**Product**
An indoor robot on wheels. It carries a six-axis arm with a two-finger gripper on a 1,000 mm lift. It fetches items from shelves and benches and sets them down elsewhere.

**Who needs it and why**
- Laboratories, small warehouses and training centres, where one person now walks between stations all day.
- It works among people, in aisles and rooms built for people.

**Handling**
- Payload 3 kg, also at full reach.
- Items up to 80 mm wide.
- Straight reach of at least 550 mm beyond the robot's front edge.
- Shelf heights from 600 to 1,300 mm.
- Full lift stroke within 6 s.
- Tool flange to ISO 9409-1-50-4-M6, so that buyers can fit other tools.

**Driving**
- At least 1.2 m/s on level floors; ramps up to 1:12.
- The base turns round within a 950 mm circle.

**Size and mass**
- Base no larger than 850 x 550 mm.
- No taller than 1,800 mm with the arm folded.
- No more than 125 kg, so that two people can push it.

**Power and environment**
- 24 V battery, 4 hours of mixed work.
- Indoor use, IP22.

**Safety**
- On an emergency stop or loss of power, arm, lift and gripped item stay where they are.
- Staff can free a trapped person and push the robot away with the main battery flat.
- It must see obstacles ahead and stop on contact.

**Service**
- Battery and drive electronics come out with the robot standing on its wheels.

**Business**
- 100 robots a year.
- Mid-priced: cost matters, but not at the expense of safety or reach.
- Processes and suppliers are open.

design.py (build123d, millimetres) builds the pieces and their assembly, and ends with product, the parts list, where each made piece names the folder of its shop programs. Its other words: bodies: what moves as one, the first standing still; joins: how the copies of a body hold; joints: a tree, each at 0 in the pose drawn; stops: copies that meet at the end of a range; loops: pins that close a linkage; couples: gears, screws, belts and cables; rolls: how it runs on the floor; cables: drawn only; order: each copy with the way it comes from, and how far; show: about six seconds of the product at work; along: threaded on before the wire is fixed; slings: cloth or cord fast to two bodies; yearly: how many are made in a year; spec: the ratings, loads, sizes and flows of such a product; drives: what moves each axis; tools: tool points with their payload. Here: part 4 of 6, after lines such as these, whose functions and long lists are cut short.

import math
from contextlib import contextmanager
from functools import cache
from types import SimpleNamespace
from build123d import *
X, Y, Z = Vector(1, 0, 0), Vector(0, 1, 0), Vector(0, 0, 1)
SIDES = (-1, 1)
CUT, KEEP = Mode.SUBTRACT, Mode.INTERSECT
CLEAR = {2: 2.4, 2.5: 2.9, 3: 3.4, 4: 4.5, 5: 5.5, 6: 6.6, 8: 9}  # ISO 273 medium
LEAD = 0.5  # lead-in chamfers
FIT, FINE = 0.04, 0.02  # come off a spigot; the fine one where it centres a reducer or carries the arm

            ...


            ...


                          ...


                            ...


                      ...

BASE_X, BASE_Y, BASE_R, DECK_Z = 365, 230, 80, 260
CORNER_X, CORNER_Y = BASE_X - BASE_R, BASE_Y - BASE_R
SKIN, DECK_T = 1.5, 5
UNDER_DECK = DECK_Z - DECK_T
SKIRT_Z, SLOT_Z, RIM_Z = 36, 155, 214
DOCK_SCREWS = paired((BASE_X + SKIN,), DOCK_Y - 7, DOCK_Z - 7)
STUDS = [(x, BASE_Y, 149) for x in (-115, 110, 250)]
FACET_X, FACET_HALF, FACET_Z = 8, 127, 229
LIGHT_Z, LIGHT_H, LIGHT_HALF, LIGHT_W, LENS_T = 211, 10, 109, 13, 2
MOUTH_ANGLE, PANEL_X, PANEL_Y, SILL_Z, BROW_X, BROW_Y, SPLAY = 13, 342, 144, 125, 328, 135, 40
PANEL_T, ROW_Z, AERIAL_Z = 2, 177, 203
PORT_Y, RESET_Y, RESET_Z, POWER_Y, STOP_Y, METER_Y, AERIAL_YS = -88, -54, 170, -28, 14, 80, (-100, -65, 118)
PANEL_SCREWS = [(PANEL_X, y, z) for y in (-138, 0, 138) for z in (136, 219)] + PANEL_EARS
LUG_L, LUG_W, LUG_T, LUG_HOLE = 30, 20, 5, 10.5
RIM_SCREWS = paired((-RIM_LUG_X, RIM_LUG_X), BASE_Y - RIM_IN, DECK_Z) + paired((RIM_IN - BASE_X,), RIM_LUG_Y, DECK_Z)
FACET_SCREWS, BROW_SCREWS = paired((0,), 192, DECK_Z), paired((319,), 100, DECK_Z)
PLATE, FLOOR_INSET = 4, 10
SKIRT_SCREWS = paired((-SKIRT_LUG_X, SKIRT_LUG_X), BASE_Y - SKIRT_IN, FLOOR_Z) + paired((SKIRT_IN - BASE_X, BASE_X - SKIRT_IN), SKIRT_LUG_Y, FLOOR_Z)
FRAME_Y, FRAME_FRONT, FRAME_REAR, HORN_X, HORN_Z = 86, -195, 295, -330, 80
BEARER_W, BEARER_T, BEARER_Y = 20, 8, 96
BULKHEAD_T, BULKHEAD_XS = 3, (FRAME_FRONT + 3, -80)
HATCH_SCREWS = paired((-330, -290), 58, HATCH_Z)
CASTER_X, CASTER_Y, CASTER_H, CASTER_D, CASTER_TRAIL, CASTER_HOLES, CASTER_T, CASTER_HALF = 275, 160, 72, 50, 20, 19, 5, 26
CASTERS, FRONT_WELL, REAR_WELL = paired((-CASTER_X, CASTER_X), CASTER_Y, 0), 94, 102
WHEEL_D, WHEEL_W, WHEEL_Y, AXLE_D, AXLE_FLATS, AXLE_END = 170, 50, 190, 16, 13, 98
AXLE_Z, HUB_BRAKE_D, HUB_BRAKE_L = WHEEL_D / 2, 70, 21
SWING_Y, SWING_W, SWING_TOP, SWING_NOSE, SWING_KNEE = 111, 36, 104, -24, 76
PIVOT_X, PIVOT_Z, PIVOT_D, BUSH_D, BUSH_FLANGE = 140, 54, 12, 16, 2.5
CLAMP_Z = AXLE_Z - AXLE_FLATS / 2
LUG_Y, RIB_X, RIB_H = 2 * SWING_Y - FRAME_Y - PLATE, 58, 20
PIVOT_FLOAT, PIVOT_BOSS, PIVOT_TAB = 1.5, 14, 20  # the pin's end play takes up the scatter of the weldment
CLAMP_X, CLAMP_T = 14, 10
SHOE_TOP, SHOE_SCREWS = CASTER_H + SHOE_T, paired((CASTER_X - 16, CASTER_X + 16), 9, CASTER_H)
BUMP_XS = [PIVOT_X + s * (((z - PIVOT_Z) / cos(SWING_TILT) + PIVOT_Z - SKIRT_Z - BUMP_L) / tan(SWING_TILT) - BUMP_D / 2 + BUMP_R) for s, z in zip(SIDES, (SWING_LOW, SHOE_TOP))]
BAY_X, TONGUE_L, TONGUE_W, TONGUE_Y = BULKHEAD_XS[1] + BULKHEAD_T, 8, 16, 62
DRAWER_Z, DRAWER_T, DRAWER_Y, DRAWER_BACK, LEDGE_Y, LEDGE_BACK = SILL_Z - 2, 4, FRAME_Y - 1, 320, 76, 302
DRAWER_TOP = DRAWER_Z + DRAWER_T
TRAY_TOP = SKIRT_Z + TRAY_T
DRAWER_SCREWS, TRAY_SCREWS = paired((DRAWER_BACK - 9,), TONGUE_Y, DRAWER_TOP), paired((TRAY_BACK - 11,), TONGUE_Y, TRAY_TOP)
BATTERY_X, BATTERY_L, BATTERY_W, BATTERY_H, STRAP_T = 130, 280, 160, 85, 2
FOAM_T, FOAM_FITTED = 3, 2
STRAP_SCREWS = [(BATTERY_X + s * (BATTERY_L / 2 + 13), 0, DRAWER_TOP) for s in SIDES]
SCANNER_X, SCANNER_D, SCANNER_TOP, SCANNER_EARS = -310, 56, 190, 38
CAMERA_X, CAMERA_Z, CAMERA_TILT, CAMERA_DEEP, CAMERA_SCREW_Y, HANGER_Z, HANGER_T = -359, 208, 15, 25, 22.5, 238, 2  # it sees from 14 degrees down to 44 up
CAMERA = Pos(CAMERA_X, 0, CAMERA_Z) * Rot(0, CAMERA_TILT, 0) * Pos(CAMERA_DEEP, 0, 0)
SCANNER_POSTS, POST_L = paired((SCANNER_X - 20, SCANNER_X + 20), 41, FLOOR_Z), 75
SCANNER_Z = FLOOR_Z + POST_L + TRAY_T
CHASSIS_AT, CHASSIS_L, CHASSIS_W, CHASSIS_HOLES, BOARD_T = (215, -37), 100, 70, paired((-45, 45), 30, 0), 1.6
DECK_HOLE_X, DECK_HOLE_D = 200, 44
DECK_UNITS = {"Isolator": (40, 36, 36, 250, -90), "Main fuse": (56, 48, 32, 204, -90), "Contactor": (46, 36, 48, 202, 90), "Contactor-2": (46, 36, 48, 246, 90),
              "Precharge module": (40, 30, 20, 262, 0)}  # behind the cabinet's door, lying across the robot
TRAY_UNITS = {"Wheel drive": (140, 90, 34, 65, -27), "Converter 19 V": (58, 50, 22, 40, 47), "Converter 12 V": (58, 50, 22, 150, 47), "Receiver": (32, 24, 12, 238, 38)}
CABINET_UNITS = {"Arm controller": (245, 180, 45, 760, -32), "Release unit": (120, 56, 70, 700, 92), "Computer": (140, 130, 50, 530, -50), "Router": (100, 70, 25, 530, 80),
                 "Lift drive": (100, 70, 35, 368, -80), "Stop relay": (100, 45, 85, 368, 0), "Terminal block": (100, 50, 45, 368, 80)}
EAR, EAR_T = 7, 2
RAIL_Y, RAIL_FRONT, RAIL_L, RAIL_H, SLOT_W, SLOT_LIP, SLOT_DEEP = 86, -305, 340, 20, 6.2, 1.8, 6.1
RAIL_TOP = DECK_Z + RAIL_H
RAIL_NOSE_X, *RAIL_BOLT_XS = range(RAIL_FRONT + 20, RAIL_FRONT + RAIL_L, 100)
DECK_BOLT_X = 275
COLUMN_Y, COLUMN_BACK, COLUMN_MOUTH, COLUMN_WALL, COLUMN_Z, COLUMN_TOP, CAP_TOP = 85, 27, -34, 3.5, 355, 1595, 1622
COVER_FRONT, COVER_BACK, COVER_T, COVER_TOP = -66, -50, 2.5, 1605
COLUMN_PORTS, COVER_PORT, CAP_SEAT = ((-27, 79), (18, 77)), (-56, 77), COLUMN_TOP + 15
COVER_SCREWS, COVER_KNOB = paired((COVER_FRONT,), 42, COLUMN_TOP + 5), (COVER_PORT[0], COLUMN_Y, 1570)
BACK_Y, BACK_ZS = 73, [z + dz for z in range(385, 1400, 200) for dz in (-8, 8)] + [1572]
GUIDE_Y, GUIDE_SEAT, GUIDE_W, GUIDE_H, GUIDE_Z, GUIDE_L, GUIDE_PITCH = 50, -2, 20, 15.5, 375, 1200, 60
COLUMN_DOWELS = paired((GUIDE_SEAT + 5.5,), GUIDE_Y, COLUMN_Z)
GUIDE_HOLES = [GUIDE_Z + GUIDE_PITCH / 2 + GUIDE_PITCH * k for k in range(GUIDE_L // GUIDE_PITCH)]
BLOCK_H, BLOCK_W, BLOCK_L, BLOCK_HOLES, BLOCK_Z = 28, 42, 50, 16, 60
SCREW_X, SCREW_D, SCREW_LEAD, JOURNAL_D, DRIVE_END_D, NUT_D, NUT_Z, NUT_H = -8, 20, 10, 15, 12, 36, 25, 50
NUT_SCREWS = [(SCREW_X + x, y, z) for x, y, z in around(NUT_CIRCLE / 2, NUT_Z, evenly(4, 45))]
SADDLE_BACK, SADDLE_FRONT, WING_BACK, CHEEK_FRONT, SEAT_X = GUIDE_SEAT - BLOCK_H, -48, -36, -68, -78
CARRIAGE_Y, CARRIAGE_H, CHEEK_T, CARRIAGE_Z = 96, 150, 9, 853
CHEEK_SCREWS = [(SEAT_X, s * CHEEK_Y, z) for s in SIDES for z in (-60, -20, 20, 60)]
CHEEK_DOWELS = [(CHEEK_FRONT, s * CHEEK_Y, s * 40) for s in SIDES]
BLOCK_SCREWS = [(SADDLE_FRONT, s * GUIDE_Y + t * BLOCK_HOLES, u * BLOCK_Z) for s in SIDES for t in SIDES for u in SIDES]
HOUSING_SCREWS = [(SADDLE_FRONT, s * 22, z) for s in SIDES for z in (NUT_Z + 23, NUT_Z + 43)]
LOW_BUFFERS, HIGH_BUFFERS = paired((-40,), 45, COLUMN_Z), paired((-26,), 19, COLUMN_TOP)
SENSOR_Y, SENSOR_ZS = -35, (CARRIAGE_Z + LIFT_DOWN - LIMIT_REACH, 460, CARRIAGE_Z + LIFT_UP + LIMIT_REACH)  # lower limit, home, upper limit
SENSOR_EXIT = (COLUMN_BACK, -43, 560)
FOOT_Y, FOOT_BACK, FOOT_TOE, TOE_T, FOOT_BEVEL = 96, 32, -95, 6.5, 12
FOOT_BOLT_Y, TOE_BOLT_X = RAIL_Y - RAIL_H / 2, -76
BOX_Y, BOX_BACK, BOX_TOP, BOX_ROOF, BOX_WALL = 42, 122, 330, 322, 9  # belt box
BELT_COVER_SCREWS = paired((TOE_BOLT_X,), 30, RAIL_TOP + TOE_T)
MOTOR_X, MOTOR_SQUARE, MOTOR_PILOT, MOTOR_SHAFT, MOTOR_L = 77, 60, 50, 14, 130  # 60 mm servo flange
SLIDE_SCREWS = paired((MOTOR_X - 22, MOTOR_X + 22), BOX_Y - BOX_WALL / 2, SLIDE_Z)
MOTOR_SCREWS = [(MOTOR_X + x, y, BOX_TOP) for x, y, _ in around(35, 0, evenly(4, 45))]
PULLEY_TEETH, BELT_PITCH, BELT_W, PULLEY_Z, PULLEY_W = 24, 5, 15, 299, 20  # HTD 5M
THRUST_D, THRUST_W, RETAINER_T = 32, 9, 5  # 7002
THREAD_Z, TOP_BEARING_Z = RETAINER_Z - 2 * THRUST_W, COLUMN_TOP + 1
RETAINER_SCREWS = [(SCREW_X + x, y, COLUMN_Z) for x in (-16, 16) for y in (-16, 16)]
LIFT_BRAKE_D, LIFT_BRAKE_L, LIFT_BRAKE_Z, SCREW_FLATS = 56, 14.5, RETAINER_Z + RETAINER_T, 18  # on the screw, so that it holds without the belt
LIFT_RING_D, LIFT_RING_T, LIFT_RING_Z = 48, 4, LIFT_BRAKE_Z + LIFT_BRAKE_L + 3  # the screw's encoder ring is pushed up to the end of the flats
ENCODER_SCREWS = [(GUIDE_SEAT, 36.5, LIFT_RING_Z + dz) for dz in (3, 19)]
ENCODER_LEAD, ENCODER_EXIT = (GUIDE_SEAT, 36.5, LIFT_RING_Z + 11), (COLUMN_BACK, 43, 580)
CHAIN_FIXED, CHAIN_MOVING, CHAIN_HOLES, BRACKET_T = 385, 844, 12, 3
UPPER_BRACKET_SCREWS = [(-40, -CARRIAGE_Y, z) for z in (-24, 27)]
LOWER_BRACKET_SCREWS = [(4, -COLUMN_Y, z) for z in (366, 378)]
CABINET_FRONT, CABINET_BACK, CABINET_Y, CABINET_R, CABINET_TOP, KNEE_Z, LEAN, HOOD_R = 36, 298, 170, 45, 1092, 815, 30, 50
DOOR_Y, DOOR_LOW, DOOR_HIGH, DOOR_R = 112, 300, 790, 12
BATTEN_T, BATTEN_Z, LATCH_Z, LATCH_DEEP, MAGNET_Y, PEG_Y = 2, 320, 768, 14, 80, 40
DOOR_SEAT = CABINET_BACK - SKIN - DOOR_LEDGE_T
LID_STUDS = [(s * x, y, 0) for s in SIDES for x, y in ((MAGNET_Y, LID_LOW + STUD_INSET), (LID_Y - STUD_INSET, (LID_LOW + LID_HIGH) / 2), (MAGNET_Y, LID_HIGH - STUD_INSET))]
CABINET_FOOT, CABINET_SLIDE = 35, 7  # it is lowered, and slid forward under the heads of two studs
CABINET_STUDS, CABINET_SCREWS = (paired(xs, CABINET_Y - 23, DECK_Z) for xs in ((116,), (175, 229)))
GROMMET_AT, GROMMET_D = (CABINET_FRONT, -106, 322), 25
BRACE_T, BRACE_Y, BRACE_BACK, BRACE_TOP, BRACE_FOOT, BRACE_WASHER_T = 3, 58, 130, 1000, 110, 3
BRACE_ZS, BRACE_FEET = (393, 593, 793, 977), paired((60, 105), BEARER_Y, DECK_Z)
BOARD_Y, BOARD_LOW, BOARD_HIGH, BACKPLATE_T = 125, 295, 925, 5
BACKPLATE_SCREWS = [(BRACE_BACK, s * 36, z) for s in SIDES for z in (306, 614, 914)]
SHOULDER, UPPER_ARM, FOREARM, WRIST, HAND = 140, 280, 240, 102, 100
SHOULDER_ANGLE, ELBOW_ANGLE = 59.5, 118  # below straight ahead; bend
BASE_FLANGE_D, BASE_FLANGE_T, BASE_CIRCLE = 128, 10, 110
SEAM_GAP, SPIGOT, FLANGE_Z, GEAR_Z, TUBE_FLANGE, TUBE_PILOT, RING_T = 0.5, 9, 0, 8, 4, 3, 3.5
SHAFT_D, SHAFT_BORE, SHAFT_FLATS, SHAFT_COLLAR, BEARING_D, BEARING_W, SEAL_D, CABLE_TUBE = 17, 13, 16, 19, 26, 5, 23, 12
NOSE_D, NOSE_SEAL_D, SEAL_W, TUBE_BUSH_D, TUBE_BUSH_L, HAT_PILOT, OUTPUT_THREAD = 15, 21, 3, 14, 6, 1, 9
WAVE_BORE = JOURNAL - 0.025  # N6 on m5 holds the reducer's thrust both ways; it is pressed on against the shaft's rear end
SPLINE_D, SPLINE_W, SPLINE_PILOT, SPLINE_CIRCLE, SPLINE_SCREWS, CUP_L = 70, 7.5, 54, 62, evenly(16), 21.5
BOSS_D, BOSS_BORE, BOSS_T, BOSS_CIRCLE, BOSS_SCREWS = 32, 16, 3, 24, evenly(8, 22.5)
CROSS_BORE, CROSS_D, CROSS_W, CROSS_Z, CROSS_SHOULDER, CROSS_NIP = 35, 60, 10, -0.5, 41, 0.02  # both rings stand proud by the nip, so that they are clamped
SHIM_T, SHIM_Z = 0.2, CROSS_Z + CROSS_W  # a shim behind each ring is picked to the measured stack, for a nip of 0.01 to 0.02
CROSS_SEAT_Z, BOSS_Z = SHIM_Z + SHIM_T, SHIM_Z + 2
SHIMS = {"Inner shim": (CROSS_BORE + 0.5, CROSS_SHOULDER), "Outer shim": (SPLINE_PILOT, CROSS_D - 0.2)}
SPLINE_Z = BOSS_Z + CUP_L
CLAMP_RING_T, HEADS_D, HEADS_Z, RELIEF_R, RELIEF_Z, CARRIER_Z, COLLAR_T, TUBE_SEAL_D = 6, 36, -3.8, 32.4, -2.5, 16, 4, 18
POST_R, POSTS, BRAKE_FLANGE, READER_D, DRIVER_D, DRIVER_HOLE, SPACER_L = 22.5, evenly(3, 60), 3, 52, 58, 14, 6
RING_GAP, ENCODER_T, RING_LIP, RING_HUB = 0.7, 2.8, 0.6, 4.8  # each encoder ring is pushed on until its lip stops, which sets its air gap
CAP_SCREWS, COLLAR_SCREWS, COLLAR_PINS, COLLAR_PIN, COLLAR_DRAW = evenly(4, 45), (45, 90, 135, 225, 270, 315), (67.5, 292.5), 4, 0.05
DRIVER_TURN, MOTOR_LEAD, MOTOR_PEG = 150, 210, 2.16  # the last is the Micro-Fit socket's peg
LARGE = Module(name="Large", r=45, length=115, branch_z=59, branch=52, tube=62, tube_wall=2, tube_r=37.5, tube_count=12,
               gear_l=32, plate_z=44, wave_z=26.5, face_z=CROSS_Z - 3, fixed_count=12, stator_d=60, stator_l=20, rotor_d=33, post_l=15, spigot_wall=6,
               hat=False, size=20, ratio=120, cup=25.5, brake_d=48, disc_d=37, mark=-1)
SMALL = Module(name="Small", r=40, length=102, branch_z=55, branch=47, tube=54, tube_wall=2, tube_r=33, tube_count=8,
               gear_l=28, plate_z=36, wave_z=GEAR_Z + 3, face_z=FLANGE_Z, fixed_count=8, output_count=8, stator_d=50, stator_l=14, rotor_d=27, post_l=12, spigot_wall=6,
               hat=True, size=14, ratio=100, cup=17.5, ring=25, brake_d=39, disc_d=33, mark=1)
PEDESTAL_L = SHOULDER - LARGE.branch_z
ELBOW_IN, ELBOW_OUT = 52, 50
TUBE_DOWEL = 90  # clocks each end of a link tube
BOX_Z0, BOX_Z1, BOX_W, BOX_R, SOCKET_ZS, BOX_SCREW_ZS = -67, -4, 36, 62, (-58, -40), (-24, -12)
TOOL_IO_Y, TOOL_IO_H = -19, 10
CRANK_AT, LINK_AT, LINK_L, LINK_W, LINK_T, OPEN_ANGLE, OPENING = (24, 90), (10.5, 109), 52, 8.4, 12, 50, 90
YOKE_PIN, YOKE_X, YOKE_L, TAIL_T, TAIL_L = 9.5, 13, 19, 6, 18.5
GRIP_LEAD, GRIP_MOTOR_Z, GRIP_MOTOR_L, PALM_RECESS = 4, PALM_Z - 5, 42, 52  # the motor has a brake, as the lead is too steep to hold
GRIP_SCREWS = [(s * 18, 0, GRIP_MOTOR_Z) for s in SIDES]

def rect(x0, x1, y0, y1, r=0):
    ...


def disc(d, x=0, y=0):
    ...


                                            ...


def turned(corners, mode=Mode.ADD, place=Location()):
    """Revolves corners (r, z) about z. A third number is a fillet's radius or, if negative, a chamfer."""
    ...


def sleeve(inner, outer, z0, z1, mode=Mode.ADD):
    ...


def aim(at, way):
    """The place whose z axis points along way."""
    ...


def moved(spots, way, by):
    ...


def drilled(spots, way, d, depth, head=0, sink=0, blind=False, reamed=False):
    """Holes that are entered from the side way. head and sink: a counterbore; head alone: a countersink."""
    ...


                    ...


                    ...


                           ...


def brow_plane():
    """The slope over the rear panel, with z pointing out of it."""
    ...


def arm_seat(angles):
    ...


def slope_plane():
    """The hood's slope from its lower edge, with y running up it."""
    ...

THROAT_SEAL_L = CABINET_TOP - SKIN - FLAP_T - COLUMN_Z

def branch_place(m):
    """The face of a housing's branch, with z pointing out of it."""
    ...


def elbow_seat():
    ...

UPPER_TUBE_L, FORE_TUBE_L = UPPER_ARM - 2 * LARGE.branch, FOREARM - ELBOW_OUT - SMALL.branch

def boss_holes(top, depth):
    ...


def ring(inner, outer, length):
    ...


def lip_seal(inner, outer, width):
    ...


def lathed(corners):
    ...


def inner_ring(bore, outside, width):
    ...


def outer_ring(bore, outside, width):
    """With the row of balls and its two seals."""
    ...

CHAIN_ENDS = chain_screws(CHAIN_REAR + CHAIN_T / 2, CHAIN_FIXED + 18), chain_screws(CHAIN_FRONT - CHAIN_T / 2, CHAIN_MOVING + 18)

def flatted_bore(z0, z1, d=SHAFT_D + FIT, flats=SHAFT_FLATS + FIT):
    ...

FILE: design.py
def make_small_circular_spline():
    """The toothed ring and the crossed-roller bearing's inner ring."""
    m = SMALL
    g, cup, race = m.gear_end, m.cup + 0.2, m.race - 0.2
    with BuildPart() as part:
        turned([(cup, GEAR_Z), (m.ring, GEAR_Z, -0.3), (m.ring, g - 17), (race, g - 17), (race, g - 11.9), (race + 1.9, g - 9), (race, g - 6.1), (race, g - 2.5), (cup + 1.5, g - 2.5), (cup + 1.5, GEAR_Z + 10), (cup, GEAR_Z + 10)])
        drilled(around(m.output_r, GEAR_Z, m.output_screws), -Z, 3, OUTPUT_THREAD)
    return part.part


def make_small_wave_generator():
    z, r = SMALL.wave_z, SMALL.cup - 0.8
    with BuildPart() as part:
        turned([(0, z), (r, z, -LEAD), (r, z + 7, -LEAD), (11.5, z + 7), (11.5, z + 13), (0, z + 13)])
        flatted_bore(z, z + 13, WAVE_BORE)
    return part.part


def make_large_flexspline():
    cup, boss, web, mouth = LARGE.cup, BOSS_D / 2, BOSS_Z + 1, SPLINE_Z + SPLINE_W
    with BuildPart() as part:
        turned([(BOSS_BORE / 2, BOSS_Z), (boss, BOSS_Z), (boss, web), (cup, web, 1.2), (cup, mouth), (cup - 0.6, mouth), (cup - 0.6, web + 0.6, 0.6), (boss, web + 0.6), (boss, BOSS_Z + BOSS_T), (BOSS_BORE / 2, BOSS_Z + BOSS_T)])
        boss_holes(BOSS_Z + BOSS_T, BOSS_T)
    return part.part


def make_large_circular_spline():
    teeth, pilot, rim, top = LARGE.cup + 0.2, (SPLINE_PILOT - FINE) / 2, SPLINE_D / 2, SPLINE_Z + SPLINE_W
    with BuildPart() as part:
        turned([(teeth, SPLINE_Z - 3), (pilot, SPLINE_Z - 3, -0.3), (pilot, SPLINE_Z), (rim, SPLINE_Z, -0.3), (rim, top, -0.3), (teeth, top)])
        drilled(around(SPLINE_CIRCLE / 2, top, SPLINE_SCREWS), Z, 3.5, SPLINE_W)
    return part.part


def make_large_wave_generator():
    """With a solid hub, bored for the shaft and for the seal on the cable tube."""
    z, r, seal = LARGE.wave_z, LARGE.cup - 0.8, TUBE_SEAL_D / 2
    with BuildPart() as part:
        turned([(0, z), (seal, z), (seal, z - SEAL_W, -0.3), (11.5, z - SEAL_W, -0.3), (11.5, z + 6), (r, z + 6, -LEAD), (r, z + 13, -LEAD), (0, z + 13)])
        flatted_bore(z, z + 13, WAVE_BORE)
    return part.part


def stator(m):
    bore, back = m.rotor_d / 2 + 0.5, m.stator_d / 2 - FIT / 2
    with BuildPart() as part:
        sleeve(2 * bore, 2 * back, m.stator_z, m.motor_end - 2)
        for z in (m.stator_z, m.motor_end - 4):  # between the twelve coils
            with BuildSketch(Plane.XY.offset(z)):
                with PolarLocations((bore + back - 3) / 2, 12, 5):
                    Rectangle(back - bore - 1, 1.5)
            extrude(amount=2, mode=CUT)
    return part.part


def rotor(m):
    with BuildPart() as part:
        sleeve(SHAFT_COLLAR + FIT, m.rotor_d, m.stator_z + 1, m.motor_end - 3)
    return part.part


def brake(m):
    z, top = m.brake_z, m.reader_z - 4.5
    with BuildPart() as part:
        with BuildSketch(Plane.XY.offset(z)):
            with PolarLocations(POST_R - 3, len(POSTS), POSTS[0]):
                RectangleRounded(13, 7, 3)
        extrude(amount=BRAKE_FLANGE)
        sleeve(0, m.brake_d, z, top)
        for x, y, _ in around(POST_R + 0.2, 0, POSTS):
            along_z(disc(6, x, y), z + BRAKE_FLANGE, top, CUT)
        sleeve(0, SHAFT_D + 2, z, top, CUT)
        sleeve(0, m.disc_d + 1, z + 1.8, z + 4.2, CUT)
        drilled(around(POST_R, z + BRAKE_FLANGE, POSTS), Z, CLEAR[2.5], BRAKE_FLANGE)
    return part.part


def brake_disc(m):
    with BuildPart() as part:
        sleeve(0, m.disc_d, m.brake_z + 2, m.brake_z + 4)
        flatted_bore(m.brake_z, m.brake_z + 4)
    return part.part


def make_joint_inner(): return inner_ring(SHAFT_D, BEARING_D, BEARING_W)
def make_joint_outer(): return outer_ring(SHAFT_D, BEARING_D, BEARING_W)
def make_shaft_seal(): return lip_seal(SHAFT_D, SEAL_D, SEAL_W)
def make_nose_seal(): return lip_seal(NOSE_D, NOSE_SEAL_D, SEAL_W)
def make_tube_seal(): return lip_seal(CABLE_TUBE, TUBE_SEAL_D, SEAL_W)
def make_cross_inner(): return inner_ring(CROSS_BORE, CROSS_D, CROSS_W)
def make_cross_outer(): return outer_ring(CROSS_BORE, CROSS_D, CROSS_W)
def make_inner_shim(): return ring(*SHIMS["Inner shim"], SHIM_T)
def make_outer_shim(): return ring(*SHIMS["Outer shim"], SHIM_T)
def output_seal(m): return lip_seal(2 * m.land, 2 * m.bore, 5)
def cap_seal(m): return Solid.make_torus(m.r - 9.25 + 0.75, 0.75)


def make_output_ring():
    bore, stop = CABLE_TUBE / 2 - 0.01, RING_HUB - RING_LIP
    with BuildPart() as part:
        turned([(bore, 0, -0.3), (13, 0), (13, ENCODER_T), (8, ENCODER_T), (8, RING_HUB), (bore - 0.9, RING_HUB), (bore - 0.9, stop), (bore, stop)])
        drilled(around(9.5, ENCODER_T, (0, 180)), Z, 2, ENCODER_T)  # threads for a puller
    return part.part


def make_motor_ring():
    with BuildPart() as part:
        sleeve(TUBE_BUSH_D + 0.5, 30, 0, ENCODER_T)
        flatted_bore(0, ENCODER_T - RING_LIP, SHAFT_D - 0.01)
        drilled(around(10.5, ENCODER_T, (90, 270)), Z, 2, ENCODER_T)  # threads for a puller
    return part.part


def make_encoder_reader():
    with BuildPart() as part:
        sleeve(DRIVER_HOLE, READER_D, 0, BOARD_T)
        drilled(around(POST_R, BOARD_T, POSTS), Z, 2.7, BOARD_T)
    return part.part


def make_tool_module():
    with BuildPart() as part:
        along_z(rect(-11, 11, -8, 8, 2), 0, TOOL_IO_H)
    return part.part


def make_grip_motor():
    with BuildPart() as part:
        along_z(rect(-22, 22, -4, 4, 4), GRIP_MOTOR_Z - 2, GRIP_MOTOR_Z)
        sleeve(0, 26, GRIP_MOTOR_Z - GRIP_MOTOR_L, GRIP_MOTOR_Z)
        sleeve(0, 7.9, GRIP_MOTOR_Z, GRIP_MOTOR_Z + 3)
        sleeve(0, 5.1, GRIP_MOTOR_Z - 6, GRIP_MOTOR_Z + 3, CUT)
        drilled(GRIP_SCREWS, Z, CLEAR[3], 2)
    return part.part


def make_grip_screw(): return lathed([(0, GRIP_MOTOR_Z - 5.8), (2.5, GRIP_MOTOR_Z - 5.8), (2.5, CRANK_AT[1], -LEAD), (0, CRANK_AT[1])])
def make_grip_nut(): return ring(5.1, 8 - FIT, YOKE_L - 9)


# ---------------------------------------------------------------- how it goes together

PLACES, BODIES, JOINS, ORDER = {}, {"frame": []}, [], []
benches = [ORDER]
HERE = Location()
# Cap screws are class 12.9, zinc-flake coated; the others are stainless. All screws and nuts get medium thread locker.
SCREW_KINDS = {"Cap": "ISO4762", "Button": "ISO7380", "Flat": "ISO10642", "Set": "ISO4026"}


def copy_of(piece, place=HERE, body="frame"):
    PLACES.setdefault(piece, []).append(place)
    BODIES.setdefault(body, []).append(f"{piece}-{len(PLACES[piece])}")
    return BODIES[body][-1]


def put(names, way=None, travel=0, **how):
    benches[-1].append({"put": list(names), **({"from": tuple(way), "travel": travel} if way else {}), **how})
    return names


def fit(piece, place=HERE, way=None, travel=0, body="frame", **how):
    return put([copy_of(piece, place, body)], way, travel, **how)[0]


def fit_all(piece, places, way, travel, body="frame"):
    return put([copy_of(piece, place, body) for place in places], way, travel)


def join(how, host, *others):
    JOINS.extend([other, host, how] for other in others)


def turn(place, way):
    return (place * Pos(way)).position - place.position


def screws(kind, m, length, spots, way, place=HERE, body="frame", **how):
    names = [copy_of(f"{kind} screw M{m}x{length}", place * aim(spot, way), body) for spot in spots]
    put(names, **(how if "path" in how else {"way": turn(place, way), "travel": length + 2, **how}))


def ring_screws(m, length, spots, way, place, body, sunk=0):
    """One by one, round a barrel."""
    for spot in spots:
        screws("Cap", m, length, [spot], way, place, body, travel=length + sunk + 2)


def radial_screws(length, r, z, angles, place, body):
    for a in angles:
        screws("Flat", 3, length, around(r, z, [a]), Vector(cos(a), sin(a), 0), place, body)


@contextmanager
def group(name, way=None, travel=0, **how):
    """What is built aside, and then goes in as one."""
    benches.append([])
    yield
    steps = benches.pop()
    benches[-1].append({"group": name, "steps": steps})
    put([f"@{name}"], way, travel, **how)


def frame_at(origin, z, x):
    return Plane(tuple(origin), x_dir=tuple(x), z_dir=tuple(z)).location


def unit_screws(size, place):
    screws("Cap", 4, 6, ears(size[0], 0, 0, EAR_T), Z, place)


def lug(spot, outward, z):
    return frame_at((spot[0], spot[1], z), Z, outward)


def outward(spot):
    return Y * math.copysign(1, spot[1]) if abs(spot[1]) > CORNER_Y else X * math.copysign(1, spot[0])


NAMED = dict(zip(SIDES, ("left", "right")))

# Frame: MAG-welded in a jig, then powder coated
with group("frame"):
    floor = fit("Floor")
    sides = [fit("Frame side", Pos(0, s * FRAME_Y - PLATE * (s < 0)), Z, 20) for s in SIDES]
    for x in BULKHEAD_XS:
        bulkhead = fit("Bulkhead", Pos(x, 0), Z, 230)
        join("weld", bulkhead, floor, *sides)
    for s, plate in zip(SIDES, sides):
        join("weld", plate, floor, fit("Bearer", Pos(0, s * BEARER_Y, UNDER_DECK), Z, 20))
    beam = fit("Rear beam", HERE, Z, 100)
    join("weld", beam, floor, *sides)
    join("weld", fit("Drawer ledge", HERE, Z, 140), bulkhead, beam, *sides)
    for s, plate in zip(SIDES, sides):
        hand = Rot(0, 0, 90 - 90 * s)
        join("weld", fit("Caster bracket", Pos(-CASTER_X, s * CASTER_Y) * hand, Z, 50), floor, plate)
        join("weld", fit("Pivot lug", Pos(PIVOT_X, s * LUG_Y) * hand, Z, 20), floor, plate)

# Swing arms and casters
for s, side in NAMED.items():
    swing, at = f"{side} swing arm", Pos(0, s * SWING_Y)
    fit_all("Bump stop", [at * Pos(x, 0, SKIRT_Z) for x in BUMP_XS], Z, 8)
    with group(swing, path=[(0, 0, 60), (0, s * 60, 0)]):
        arm = fit("Swing arm", at, body=swing)
        join("press", arm, *[fit("Pivot bush", at * aim((PIVOT_X, t * SWING_W / 2, PIVOT_Z), Y * t), Y * t, 14, swing) for t in SIDES])
        fit("Caster shoe", Pos(CASTER_X, s * CASTER_Y) * Rot(0, 0, 90 - 90 * s), -Z, 10, swing)
        screws("Cap", 6, 18, SHOE_SCREWS, -Z, at, swing)
    fit("Pivot pin", aim((PIVOT_X, s * (LUG_Y + PLATE), PIVOT_Z), Y * s), Y * s, 65)
    fit("Pivot clip", frame_at((PIVOT_X, s * (FRAME_Y - PIVOT_FLOAT), PIVOT_Z), -Y * s, -Z), Z, 20)
CASTER_SEATS = ["frame", "frame", *(f"{side} swing arm" for side in NAMED.values())]
for k, (c, seat) in enumerate(zip(CASTERS, CASTER_SEATS), 1):
    put([copy_of("Caster plate", Pos(c), seat), copy_of("Caster fork", Pos(c), f"caster {k}"), copy_of("Caster wheel", Pos(c) * aim((CASTER_TRAIL, 0, CASTER_D / 2), Y), f"caster wheel {k}")], -Z, 50)
    screws("Cap", 5, 8, paired((-CASTER_HOLES, CASTER_HOLES), CASTER_HOLES, CASTER_H - 2.5), -Z, Pos(c), seat)

UNIT_PLACES = {name: frame_at((*size[3:], TRAY_TOP), Z, -X) for name, size in TRAY_UNITS.items()}
UNIT_PLACES |= {name: frame_at((BRACE_BACK + BACKPLATE_T, size[4], size[3]), X, -Z) for name, size in CABINET_UNITS.items()}
UNIT_PLACES |= {name: frame_at((*size[3:], DECK_Z), Z, -Y if size[4] > 0 else Y) for name, size in DECK_UNITS.items()}
UNITS = TRAY_UNITS | CABINET_UNITS | DECK_UNITS


def fit_units(units, way, travel):
    for name, size in units.items():
        fit(name.partition("-")[0], UNIT_PLACES[name], way, travel)
        unit_screws(size, UNIT_PLACES[name])


# Skirt: TIG-welded and dressed, then powder coated
with group("skirt", Z, 230):
    skirt = fit("Skirt")
    for s in SIDES:
        join("press", skirt, *fit_all("Stud", [aim((x, s * y, z), -Y * s) for x, y, z in STUDS], Y * s, 10))
    join("weld", skirt, fit("Dock cover", HERE, X, 10), *fit_all("Lug", [lug(p, outward(p), SKIRT_Z) for p in SKIRT_SCREWS], -Z, 10), fit("Shelf", HERE, Z, 50))
    fit_all("Tapping screw", [aim(p, X) for p in DOCK_SCREWS], X, 11)
    for s, side in NAMED.items():
        fit(f"{side.title()} insert", path=[(0, -s * 7, 0), (0, 0, 65)])
        fit_all("Nut", [aim((x, s * (y - 2 * SKIN), z), -Y * s) for x, y, z in STUDS], -Y * s, 8)
        join("glue", skirt, fit(f"{side.title()} trim", HERE, (1, s, 0), 20))
    join("glue", skirt, fit("Bumper", HERE, -X, 100))
screws("Button", 4, 10, SKIRT_SCREWS, -Z)

# Deck with rim and lights
with group("deck", Z, 140):
    rim = fit("Rim")
    join("weld", rim, *fit_all("Lug", [lug(p, -outward(p), UNDER_DECK - LUG_T) for p in RIM_SCREWS], Z, 10), fit("Camera hanger", HERE, X, 10))
    fit("Camera", CAMERA, -turn(CAMERA, Z), 30)
    screws("Cap", 3, 6, paired((HANGER_T,), CAMERA_SCREW_Y, 0), X, CAMERA)
    for s, side in NAMED.items():
        at = frame_at((FACET_X, s * BASE_Y, 0), Z, -X * s)
        with group(f"{side} light", -Y * s, 20):
            holder = fit("Light housing", at)
            join("press", holder, fit("Insert", Pos(0, s * FACET_SCREWS[1][1], UNDER_DECK), Z, 8))  # knurled and melted in
            join("glue", holder, fit("LED bar", at * frame_at((0, 9, LIGHT_Z), -Y, X), Y * s, 12), fit("Lens", at * frame_at((0, SKIN, LIGHT_Z), -Y, X), Y * s, 6))
        join("glue", rim, holder)
    deck = fit("Deck", HERE, Z, 10)
    screws("Flat", 4, 10, RIM_SCREWS + FACET_SCREWS, Z)
    fit("Deck grommet", Pos(DECK_HOLE_X, 0, DECK_Z), Z, 10)
screws("Button", 6, 12, paired((DECK_BOLT_X,), BEARER_Y, DECK_Z), Z)
fit_all("Deck rail", [frame_at((RAIL_FRONT + RAIL_L * (s < 0), s * RAIL_Y, DECK_Z + RAIL_H / 2), Z, X * s) for s in SIDES], Z, 10)
screws("Cap", 5, 25, paired(RAIL_BOLT_XS, BEARER_Y, RAIL_TOP - SLOT_DEEP), Z)
screws("Cap", 5, 20, paired((RAIL_NOSE_X,), BEARER_Y, RAIL_TOP - SLOT_DEEP), Z)
fit_all("Slot nut", [Pos(p) for p in paired((TOE_BOLT_X,), FOOT_BOLT_Y, RAIL_TOP - SLOT_LIP)], X, RAIL_FRONT + RAIL_L - TOE_BOLT_X + 10)

# Wheels and scanner go in from below, with the body in place
for s, side in NAMED.items():
    swing, at, hub = f"{side} swing arm", Pos(0, s * SWING_Y), frame_at((0, s * WHEEL_Y, AXLE_Z), Y * s, X)
    put([copy_of("Hub stator", hub, swing), copy_of("Hub rotor", hub, f"{side} wheel"), copy_of("Tyre", hub, f"{side} wheel")], -Z, WHEEL_D)
    fit("Axle cap", at * Pos(0, 0, CLAMP_Z - CLAMP_T), -Z, 55, swing)
    screws("Cap", 6, 20, [(t * CLAMP_X, 0, CLAMP_Z - CLAMP_T) for t in SIDES], -Z, at, swing, travel=65)
with group("scanner", -Z, 165):
    fit("Scanner hatch")
    fit_all("Tray post", [Pos(p) for p in SCANNER_POSTS], Z, 10)
    fit("Scanner plate", HERE, Z, 10)
    screws("Cap", 4, 10, at_z(SCANNER_POSTS, SCANNER_Z), Z)
    fit("Scanner", Pos(SCANNER_X, 0, SCANNER_Z), Z, 20)
    screws("Cap", 4, 8, paired((SCANNER_X,), SCANNER_EARS, SCANNER_Z + 4), Z)
screws("Button", 4, 8, HATCH_SCREWS, -Z)

# Tray and battery go in from the rear, and come out that way with the robot on its wheels: the rear panel comes off with two screws
# from above, and is laid on the deck on its leads
BATTERY, CHASSIS, WAY_OUT = Pos(BATTERY_X, 0, DRAWER_TOP), Pos(*CHASSIS_AT, TRAY_TOP + 10), BASE_X - BAY_X + 20

with group("drives", path=[(TONGUE_L + 2, 0, 0), (0, 0, DRAWER_Z + 1 - SKIRT_Z), (WAY_OUT, 0, 0)]):
    fit("Tray")
    fit_units(TRAY_UNITS, Z, 20)
    fit_all("Board post", [CHASSIS * Pos(x, y, -10) for x, y, _ in CHASSIS_HOLES], Z, 10)
    fit("Chassis board", CHASSIS, Z, 20)
    screws("Cap", 3, 6, at_z(CHASSIS_HOLES, BOARD_T), Z, CHASSIS)
put([copy_of("Thumb screw", Pos(p)) for p in TRAY_SCREWS], path=[(0, 0, 100), (100, 0, 0)])
with group("battery", X, WAY_OUT):
    fit("Battery drawer")
    fit("Battery", BATTERY, Z, 10)
    with group("strap", Z, 90):
        join("glue", fit("Battery strap", BATTERY), fit("Battery pad", BATTERY * Pos(0, 0, BATTERY_H + FOAM_FITTED), -Z, 90))
    screws("Cap", 4, 6, moved(STRAP_SCREWS, Z, STRAP_T), Z)
put([copy_of("Thumb screw", Pos(p)) for p in DRAWER_SCREWS], path=[(0, 0, 12), (70, 0, 0)])
with group("rear panel", X, 60):
    surround, brow = fit("Rear surround"), brow_plane()
    join("press", surround, *fit_all("Insert", [Pos(p) for p in at_z(BROW_SCREWS, UNDER_DECK)], Z, 8))  # knurled and melted in
    lens = fit("Lens", brow.offset(-SKIN).location, -brow.z_dir, 8)
    join("glue", lens, surround, fit("LED bar", brow.offset(-SKIN - LENS_T - 4).location, -brow.z_dir, 6))
    with group("controls", X, 45):
        panel = fit("Rear panel")
        for piece, y, z in [("Charging port", PORT_Y, ROW_Z), ("Power button", POWER_Y, ROW_Z), ("Stop button", STOP_Y, ROW_Z), ("Reset button", RESET_Y, RESET_Z), *[("Aerial", y, AERIAL_Z) for y in AERIAL_YS]]:
            fit(piece, aim((PANEL_X + PANEL_T, y, z), X), X, 42)
            fit("Large panel nut" if z == ROW_Z else "Small panel nut", frame_at((PANEL_X, y, z), -X, Z), -X, 42)
        join("snap", panel, fit("Meter", frame_at((PANEL_X + PANEL_T, METER_Y, ROW_Z), X, Y), X, 20))
    fit_all("Tapping screw", [aim(p, X) for p in at_x(PANEL_SCREWS, PANEL_X + PANEL_T)], X, 11)
screws("Flat", 4, 10, BROW_SCREWS, Z)

# Lift
CARRIAGE, ON_SCREW = Pos(0, 0, CARRIAGE_Z), Pos(SCREW_X, 0)
with group("lift", Z, 30):
    with group("belt box"):
        join("press", fit("Foot"), *fit_all("Column dowel", [Pos(p) for p in paired(COVER_PORT[:1], COVER_PORT[1], COLUMN_Z - 8)], Z, 10))
        for k in range(2):  # a matched pair, back to back: the retainer clamps the outer rings, the lock nut the inner ones
            at = ON_SCREW * Pos(0, 0, THREAD_Z + k * THRUST_W)
            put([copy_of("Thrust inner", at, "lift screw"), copy_of("Thrust outer", at)], Z, 20)
        fit("Retainer", HERE, Z, 10)
        at = ON_SCREW * Pos(0, 0, LIFT_BRAKE_Z)
        put([copy_of("Lift brake", at), copy_of("Lift brake disc", at, "lift screw")], Z, 10)
        screws("Cap", 4, 16, at_z(RETAINER_SCREWS, LIFT_BRAKE_Z + BRAKE_FLANGE), Z, travel=30)
        fit_all("Buffer", [Pos(p) for p in LOW_BUFFERS], Z, 10)
    with group("column", Z, 60):
        column = fit("Column")
        for end, way in ((COLUMN_Z, -Z), (COLUMN_TOP, Z)):
            join("press", column, *fit_all("Column dowel", [Pos(p) for p in at_z(COLUMN_DOWELS, end - 8)], way, 10))
        fit_all("Column grommet", [aim(p, X) for p in (SENSOR_EXIT, ENCODER_EXIT)], X, 8)
        fit_all("Lift sensor", [Pos(GUIDE_SEAT, SENSOR_Y - 1, z) for z in SENSOR_ZS], -X, 40)
        screws("Button", 3, 6, [(GUIDE_SEAT - 3, SENSOR_Y - 1.5, z - 8) for z in SENSOR_ZS], -X)
        fit("Lift encoder", Pos(GUIDE_SEAT, 0, LIFT_RING_Z), -X, 40)
        screws("Button", 3, 6, moved(ENCODER_SCREWS, X, -3), -X)
        for s in SIDES:
            at = Pos(GUIDE_SEAT, s * GUIDE_Y)
            _, *blocks = put([copy_of("Guide rail", at)] + [copy_of("Guide block", at * Pos(0, 0, CARRIAGE_Z + t * BLOCK_Z), "carriage") for t in SIDES], -X, 40)
            screws("Cap", 5, 16, [(8.5 - GUIDE_H, 0, z) for z in GUIDE_HOLES], -X, at, aside={block: (0, 0, 2) for block in blocks})
        with group("screw", -X, 60):
            put([copy_of("Ball screw", ON_SCREW, "lift screw"), copy_of("Ball nut", CARRIAGE * ON_SCREW, "carriage")])
            join("press", "Ball screw-1", fit("Lift encoder ring", ON_SCREW * Pos(0, 0, LIFT_RING_Z), -Z, 90, "lift screw"))
            fit("Nut housing", CARRIAGE, Z, 800, "carriage")
            screws("Cap", 6, 20, moved(NUT_SCREWS, Z, -10), -Z, CARRIAGE, "carriage")
        saddle = fit("Saddle", CARRIAGE, -X, 20, "carriage")
        screws("Cap", 5, 16, at_x(BLOCK_SCREWS + HOUSING_SCREWS, SADDLE_BACK - 10), -X, CARRIAGE, "carriage")
        join("press", saddle, *fit_all("Saddle dowel", [CARRIAGE * aim(p, -X) for p in moved(CHEEK_DOWELS, X, 8)], -X, 10, "carriage"))
    screws("Cap", 5, 40, [p for x, y in COLUMN_PORTS for p in paired((x,), y, BOX_ROOF + 3)], -Z)
    fit("Lock nut", ON_SCREW * Pos(0, 0, THREAD_Z), -Z, 60, "lift screw")
    at = ON_SCREW * Pos(0, 0, TOP_BEARING_Z)
    inner, outer = put([copy_of("Top inner", at, "lift screw"), copy_of("Top outer", at)], Z, 16)
    join("press", "Ball screw-1", inner)
    fit("Screw clip", at * Pos(0, 0, THRUST_W), -X, 25, "lift screw")
    fit("Front cover", path=[(0, 0, 9), (-30, 0, 0)])
    with group("top cap", Z, 65):
        fit("Top cap")
        fit_all("Buffer", [aim(p, -Z) for p in HIGH_BUFFERS], -Z, 10)
    screws("Cap", 5, 25, [p for x, y in COLUMN_PORTS for p in paired((x,), y, CAP_SEAT)], Z)
    screws("Cap", 4, 14, paired(COVER_PORT[:1], COVER_PORT[1], COVER_TOP + 4), Z)
    screws("Flat", 3, 8, COVER_SCREWS, -X)
    fit("Cover knob", aim(COVER_KNOB, Y), Y, 8)
    plate = fit("Arm plate", CARRIAGE, -X, 12, "carriage")
    screws("Button", 5, 20, CHEEK_SCREWS, -X, CARRIAGE, "carriage")
    join("press", plate, *fit_all("Seat dowel", [CARRIAGE * aim(p, -X) for p in moved(arm_seat((90, 270)), X, 9)], -X, 12, "carriage"))
    fit("Screw key", ON_SCREW * Pos(0, 0, PULLEY_Z + 3), X, 5, "lift screw")
    fit("Screw pulley", ON_SCREW * Pos(0, 0, PULLEY_Z), -Z, 45, "lift screw")
    fit("Pulley washer", ON_SCREW * Pos(0, 0, PULLEY_Z - 1.5), -Z, 25, "lift screw")
    screws("Cap", 4, 10, [(SCREW_X, 0, PULLEY_Z - 1.5)], -Z, body="lift screw")
    with group("motor", Z, 35):
        put([copy_of("Lift motor", Pos(MOTOR_X, 0, BOX_TOP)), copy_of("Lift rotor", Pos(MOTOR_X, 0, BOX_TOP), "lift motor")])
        fit("Motor plate", HERE, -Z, 35)
        screws("Cap", 5, 12, moved(MOTOR_SCREWS, Z, 7), Z)
        fit("Motor key", Pos(MOTOR_X, 0, PULLEY_Z + 3), X, 5, "lift motor")
        fit("Motor pulley", Pos(MOTOR_X, 0, PULLEY_Z), -Z, 25, "lift motor")
        screws("Set", 4, 8, [(MOTOR_X, MOTOR_SHAFT / 2 + 8, PULLEY_Z + PULLEY_W / 2)], Y, body="lift motor", travel=16)
    # With the motor slid forward, the endless belt is laid between the screw pulley's flanges and pushed onto the motor's pulley
    fit("Belt", Pos((SCREW_X + MOTOR_X) / 2, 0, PULLEY_Z + (PULLEY_W - BELT_W) / 2), in_place="wound")
    screws("Cap", 4, 12, at_z(SLIDE_SCREWS, BOX_TOP), Z)
screws("Cap", 6, 12, paired((TOE_BOLT_X,), FOOT_BOLT_Y, RAIL_TOP + TOE_T), Z)
with group("belt cover", -X, BOX_BACK - FOOT_TOE + 5):
    join("press", fit("Belt cover"), *fit_all("Cover nut", [aim(p, -Z) for p in at_z(BELT_COVER_SCREWS, RAIL_TOP - SKIN)], -Z, 8))
screws("Flat", 4, 12, BELT_COVER_SCREWS, Z)

# Cabinet: shell, hood, frames and batten are welded, dressed and coated as one
with group("brace", X, 110):
    join("press", fit("Brace"), *fit_all("Brace nut", [aim(p, -X) for p in moved(BACKPLATE_SCREWS, X, -BRACE_T)], -X, 8))
screws("Cap", 6, 12, [(COLUMN_BACK + BRACE_T, s * BACK_Y, z) for s in SIDES for z in BRACE_ZS], X)
fit_all("Brace washer", [Pos(p) for p in moved(BRACE_FEET, Z, BRACE_T)], Z, 10)
screws("Cap", 6, 18, moved(BRACE_FEET, Z, BRACE_T + BRACE_WASHER_T), Z)
fit("Backplate", HERE, X, 20)
screws("Button", 5, 10, at_x(BACKPLATE_SCREWS, BRACE_BACK + BACKPLATE_T), X)
fit_units(CABINET_UNITS, X, 20)
fit_units(DECK_UNITS, Z, 20)
fit_all("Cabinet stud", [Pos(p) for p in CABINET_STUDS], Z, 8)
SLOPE, UP_SLOPE = slope_plane().location, slope_plane().z_dir
LATCHES = frame_at((DOOR_SEAT - BATTEN_T, 0, LATCH_Z), X, Y)
with group("cabinet", path=[(CABINET_SLIDE, 0, 0), (0, 0, 760)]):
    shell, door_ledge, carrier = fit("Cabinet shell"), fit("Door ledge", HERE, -X, 20), fit("Door frame", HERE, -X, 20)
    join("weld", door_ledge, shell, carrier)  # tight all round
    join("weld", carrier, fit("Latch batten", LATCHES, -X, 20))
    with group("hood", Z, 290):  # ledge and frame are welded tight all round
        hood, ledge = fit("Hood"), fit("Lid ledge", SLOPE, -UP_SLOPE, 10)
        lid_frame = fit("Lid frame", SLOPE, -UP_SLOPE, 10)
        join("weld", ledge, hood, lid_frame)
    join("weld", shell, hood)
    magnets = fit_all("Magnet", [aim(p, X) for p in paired((DOOR_SEAT - BATTEN_T,), MAGNET_Y, BATTEN_Z)], X, 10)
    join("glue", carrier, *magnets, fit("Door seal", HERE, X, 10))
    join("glue", hood, fit("Hood seal", HERE, -X, 20))
    join("glue", shell, *fit_all("Throat seal", [Pos(0, 0, COLUMN_Z + THROAT_SEAL_L / 2) * Rot(90 - 90 * s, 0, 0) for s in SIDES], -X, 10))
    latches = fit_all("Touch latch", [LATCHES * Pos(s * MAGNET_Y, 0, BATTEN_T - LATCH_DEEP) for s in SIDES], X, 30)
    fit_all("Small panel nut", [LATCHES * aim((s * MAGNET_Y, 0, -LATCH_DEEP), -Z) for s in SIDES], -X, 28)
    fit("Cabinet grommet", aim(GROMMET_AT, -X), -X, 8)
    join("glue", lid_frame, fit("Lid gasket", SLOPE, UP_SLOPE, 10))
    with group("lid", UP_SLOPE, 20):
        join("press", fit("Lid", SLOPE), *fit_all("Cover stud", [SLOPE * aim(p, -Z) for p in LID_STUDS], UP_SLOPE, 18))
    for p in at_z(LID_STUDS, -2 * SKIN - BATTEN_T):  # through the doorway
        at = SLOPE * aim(p, -Z)
        fit("Thumb nut", at, path=[tuple(-UP_SLOPE * 20), (0, -at.position.Y, 0), (0, 0, DOOR_HIGH - 90 - at.position.Z), (200, 0, 0)])
for x, y, z in moved(CABINET_SCREWS, Z, SKIN):
    screws("Button", 5, 6, [(x, y, z)], Z, path=[(0, 0, 140), (CABINET_BACK - CABINET_R - x, 0, 0), (0, -y / 2, 0), (80, 0, 0)])
# A push on the door's upper edge springs it out by 10 mm; it is then lifted off its pegs
with group("door", X, 20):
    door = fit("Door")
    join("press", door, *fit_all("Cover stud", [aim(p, -X) for p in paired((CABINET_BACK,), PEG_Y, BATTEN_Z)], X, 18))
join("magnet", door, *magnets, *latches)

# Drag chain
fit("Lower bracket", HERE, -Y, 10)
screws("Cap", 3, 8, moved(LOWER_BRACKET_SCREWS, Y, -BRACKET_T), -Y)
fit("Upper bracket", CARRIAGE, -Y, 10, "carriage")
screws("Cap", 3, 8, moved(UPPER_BRACKET_SCREWS, Y, -BRACKET_T), -Y, CARRIAGE, "carriage")
put([copy_of("Drag chain"), copy_of("Chain end", HERE, "carriage")], -Y, 60)
screws("Button", 4, 8, moved(CHAIN_ENDS[0], X, BRACKET_T), X)
screws("Button", 4, 8, moved(CHAIN_ENDS[1], X, -BRACKET_T), -X, body="carriage")

# Arm: the seam of each joint, with z into its housing and x along the branch
UP_ARM = Vector(-cos(SHOULDER_ANGLE), 0, -sin(SHOULDER_ANGLE))
FORE = Vector(-cos(ELBOW_ANGLE - SHOULDER_ANGLE), 0, sin(ELBOW_ANGLE - SHOULDER_ANGLE))
P2 = Vector(SEAT_X - SHOULDER, 0, CARRIAGE_Z)
P3 = P2 + UP_ARM * UPPER_ARM
P4 = P3 + FORE * FOREARM
P6 = P4 + Y * WRIST + Z * WRIST
J1 = frame_at((SEAT_X - PEDESTAL_L, 0, CARRIAGE_Z), -X, Y)
J2, J3 = frame_at(P2 + Y * LARGE.branch, Y, UP_ARM), frame_at(P3 + Y * ELBOW_IN, Y, -UP_ARM)
J4, J5 = frame_at(P4 + Y * SMALL.branch_z, -Y, -FORE), frame_at(P6 - Z * SMALL.branch, -Z, -Y)
J6 = frame_at(P6 - X * SMALL.branch_z, X, -Z)
ELBOW, TOOL = frame_at(J3.position, Y, FORE), frame_at(J6.position, X, Z)
GRIPPER = frame_at(P6 - X * HAND, -X, Y)
# name: size, housing, its place and body, the output's place and body
AXES = {"J1": (LARGE, "Shoulder housing", J1, "shoulder", J1, "carriage"),
        "J2": (LARGE, "Arm housing", J2, "upper arm", J1 * branch_place(LARGE), "shoulder"),
        "J3": (LARGE, "Arm housing", J3, "upper arm", ELBOW, "forearm"),
        "J4": (SMALL, "Forearm housing", J4, "forearm", J5 * branch_place(SMALL), "wrist 1"),
        "J5": (SMALL, "Wrist housing", J5, "wrist 1", J6 * branch_place(SMALL), "wrist 2"),
        "J6": (SMALL, "Wrist housing", J6, "wrist 2", TOOL, "tool")}
INSIDE = {}


def driver_place(m):
    return Pos(0, 0, m.driver_z + BOARD_T) * Rot(0, 0, DRIVER_TURN) * Rot(0, 180, 0)


def collar_pins(host, m, place, body):
    for a in COLLAR_PINS:
        way = Vector(cos(a), sin(a), 0)
        join("press", host, fit("Collar pin", place * aim(way * (m.r - 10.4) - Z * SPIGOT / 2, way), turn(place, way), 12, body))


def tube_dowel(host, m, place, body):
    join("press", host, fit("Tube dowel", place * Pos(around(m.tube_r, TUBE_FLANGE - 10, [TUBE_DOWEL])[0]), turn(place, Z), 8, body))


def fit_hat_unit(name, body):
    """The reducer with its own bearing, the output seal and the flange. Gives the wave generator, the two splines and the cable tube's seat."""
    m, _, at, case, out, link = AXES[name]
    front = -turn(at, Z)
    hat, spline, wave = put([copy_of("Small flexspline", at, case), copy_of("Small circular spline", out, link), copy_of("Small wave generator", at, f"{name} rotor")], front, 45)
    screws("Cap", 3, 30, around(m.fixed_r, m.gear_end - 17, m.fixed_screws), -Z, at, case)
    join("press", body, fit("Small output seal", at * Pos(0, 0, 2), front, 10, case))
    with group(f"{name} output", front, 14):
        flange = fit("Small output flange", out, body=link)
        join("press", flange, fit("Nose seal", out * Pos(0, 0, GEAR_Z - SEAL_W), -front, 8, link))
    screws("Cap", 3, 16, around(m.output_r, FLANGE_Z, m.output_screws), -Z, out, link)
    return wave, hat, spline, flange


def fit_cup_set(name, body):
    """The wave generator goes on the shaft; splines and bearing are built up on their carrier, and follow as one. Gives the same as a hat unit."""
    m, _, at, case, out, link = AXES[name]
    spin, rear = f"{name} rotor", turn(at, Z)
    with group(f"{name} wave generator", -rear, 45):
        wave = fit("Large wave generator", at, body=spin)
        join("press", wave, fit("Tube seal", at * Pos(0, 0, m.wave_z - SEAL_W), -rear, 6, spin))
    with group(f"{name} reducer", -rear, 50):
        fit("Spline carrier", at, body=case)
        spline = fit("Large circular spline", at, rear, 18, case)
        screws("Cap", 3, 16, around(SPLINE_CIRCLE / 2, SPLINE_Z + SPLINE_W, SPLINE_SCREWS), Z, at, case)
        fit("Outer shim", at * Pos(0, 0, SHIM_Z), -rear, 5, case)
        with group(f"{name} hub", -rear, 35):
            hub = fit("Output hub", out, body=link)
            fit("Inner shim", out * Pos(0, 0, SHIM_Z), -rear, 15, link)
            inner, _ = put([copy_of("Cross inner", out * Pos(0, 0, CROSS_Z), link), copy_of("Cross outer", at * Pos(0, 0, CROSS_Z), case)], -rear, 15)
            cup = fit("Large flexspline", out, rear, 12, link)
            join("press", hub, inner, fit("Clamp ring", out, rear, 30, link))
        fit("Bearing collar", at, -rear, 20, case)
    screws("Cap", 3, 45, around(m.fixed_r, CARRIER_Z - COLLAR_T, m.fixed_screws), -Z, at, case)
    join("press", body, fit("Large output seal", at * Pos(0, 0, 2), -rear, 10, case))
    fit("Pedestal" if name == "J1" else "Large output flange", out, -rear, 14, link)
    screws("Cap", 5, 25, around(BOSS_CIRCLE / 2, HEADS_Z, BOSS_SCREWS), -Z, out, link)
    return wave, spline, cup, hub


def build_joint(name, way, travel):
    """The drive goes into the housing from the output end; brake, encoders and driver from the cap end."""
    m, shell, at, case, out, link = AXES[name]
    spin, rear = f"{name} rotor", turn(at, Z)
    front, size, up = -rear, m.name + " ", lambda z, place=at: place * Pos(0, 0, z)

    def bearing(z, seat, travel):
        inner, outer = put([copy_of("Joint inner", up(z), spin), copy_of("Joint outer", up(z), case)], front, travel)
        JOINS.extend([[inner, f"{size}rotor shaft-{count}", "press"], [outer, seat, "glue"]])

    count = len(PLACES.get(size + "cartridge", [])) + 1
    with group(name, way, travel):
        body = fit(shell, at, body=case)
        (tube_dowel if name in ("J2", "J3", "J4") else collar_pins)(body, m, at * branch_place(m), case)
        with group(f"{name} motor", front, m.brake_z + 20):
            cup = fit(size + "cartridge", at, body=case)
            bearing(m.motor_end, cup, 40)
            coils = fit(size + "stator", at, front, 35, case)
            with group(spin, front, 65):
                shaft = fit(size + "rotor shaft", at, body=spin)
                magnets = fit(size + "rotor", at, rear, 50, spin)
                join("press", shaft, fit("Tube bush", up(m.shaft_end - TUBE_BUSH_L), rear, 8, spin))
            bearing(m.gear_end + 4, f"{size}bearing plate-{count}", 50)
            plate = fit(size + "bearing plate", at, front, 48, case)
            join("press", plate, fit("Shaft seal", up(m.gear_end + 0.5), front, 42, case))
        wave, fixed, output, foot = (fit_hat_unit if m.hat else fit_cup_set)(name, body)
        tube = fit(size + "cable tube", out, rear, m.length, link)
        put([copy_of(size + "brake", at, case), copy_of(size + "brake disc", at, spin)], rear, 40)
        fit_all(size + "post", [at * Pos(p) for p in around(POST_R, m.brake_z + BRAKE_FLANGE, POSTS)], rear, 24, case)
        motor_ring = fit("Motor ring", up(m.reader_z - RING_GAP - ENCODER_T), rear, 25, spin)
        fit("Encoder reader", up(m.reader_z), rear, 22, case)
        join("press", tube, fit("Output ring", up(m.reader_z + BOARD_T + RING_GAP, out), rear, 20, link))
        join("press", tube, fit("Tube guard", up(m.tube_end + RING_LIP, out), rear, 15, link), fit("Tube guard", out * aim((0, 0, m.face_z), -Z), front, 20, link))
        fit_all("Spacer", [at * Pos(p) for p in around(POST_R, m.reader_z + BOARD_T, POSTS)], rear, 20, case)
        fit("Driver board", at * driver_place(m), rear, 15, case)
        screws("Cap", 2.5, 14, around(POST_R, m.driver_z + BOARD_T, POSTS), Z, at, case)
    JOINS.extend([[coils, cup, "glue"], [magnets, shaft, "glue"], [tube, foot, "glue"]])
    join("press", shaft, wave, motor_ring)
    INSIDE[name] = SimpleNamespace(stator=coils, rotor=magnets, wave=wave, fixed=fixed, output=output)


def close_joint(name):
    """Once its leads are plugged in."""
    m, _, at, case, *_ = AXES[name]
    end, rear = at * Pos(0, 0, m.length), turn(at, Z)
    with group(f"{name} cap", rear, 8):
        fit(f"{m.name} cap", end, body=case)
        fit(f"{m.name} cap seal", end * Pos(0, 0, -2.45), -rear, 5, case)
    fit(f"{m.name} cap ring", end, rear, 8, case)
    screws("Cap", 2, 6, around(m.cap_r, RING_T - 2, CAP_SCREWS), Z, end, case, **({"path": [tuple(rear * 14), (0, 0, 200)]} if abs(rear.X) > 0.5 else {}))


def collar(name, body):
    m, out = AXES[name][0], AXES[name][4]
    radial_screws(m.spigot_wall + 4, m.r - 0.5, -SPIGOT / 2, COLLAR_SCREWS, out, body)


def tube_screws(m, place, z, way, body):
    ring_screws(3, 10, around(m.tube_r, z, m.tube_screws), way, place, body)


build_joint("J1", -X, 10)
ring_screws(6, 14, around(BASE_CIRCLE / 2, BASE_FLANGE_T - PEDESTAL_L - 5, evenly(4, 45)), Z, J1, "carriage", sunk=5)
with group("connectors", -Z, 20):
    fit("Connector box", J1, body="carriage")
    fit_all("Arm socket", [J1 * aim((0, BOX_R, z), Y) for z in SOCKET_ZS], -Z, 9, "carriage")
    fit_all("Small panel nut", [J1 * frame_at((0, BOX_R - 4, z), -Y, X) for z in SOCKET_ZS], Z, 30, "carriage")
screws("Cap", 3, 10, [(0, LARGE.r + 5, z) for z in BOX_SCREW_ZS], Y, J1, "carriage", travel=25)
build_joint("J2", Y, 12)
collar("J2", "shoulder")
UPPER_TUBE, FORE_TUBE = J2 * branch_place(LARGE), ELBOW * elbow_seat()
fit("Upper tube", UPPER_TUBE, UP_ARM, 10, "upper arm")
tube_screws(LARGE, UPPER_TUBE, TUBE_FLANGE, Z, "upper arm")
build_joint("J3", UP_ARM, 10)
tube_screws(LARGE, UPPER_TUBE, UPPER_TUBE_L - TUBE_FLANGE, -Z, "upper arm")
with group("elbow", -Y, 12):
    elbow = fit("Elbow", ELBOW, body="forearm")
    collar_pins(elbow, LARGE, ELBOW, "forearm")
    tube_dowel(elbow, SMALL, FORE_TUBE, "forearm")
collar("J3", "forearm")
fit("Forearm tube", FORE_TUBE, FORE, 10, "forearm")
tube_screws(SMALL, FORE_TUBE, TUBE_FLANGE, Z, "forearm")
build_joint("J4", FORE, 10)
tube_screws(SMALL, FORE_TUBE, FORE_TUBE_L - TUBE_FLANGE, -Z, "forearm")
build_joint("J5", Y, 12)
collar("J4", "wrist 1")
build_joint("J6", Z, 12)
collar("J5", "wrist 2")
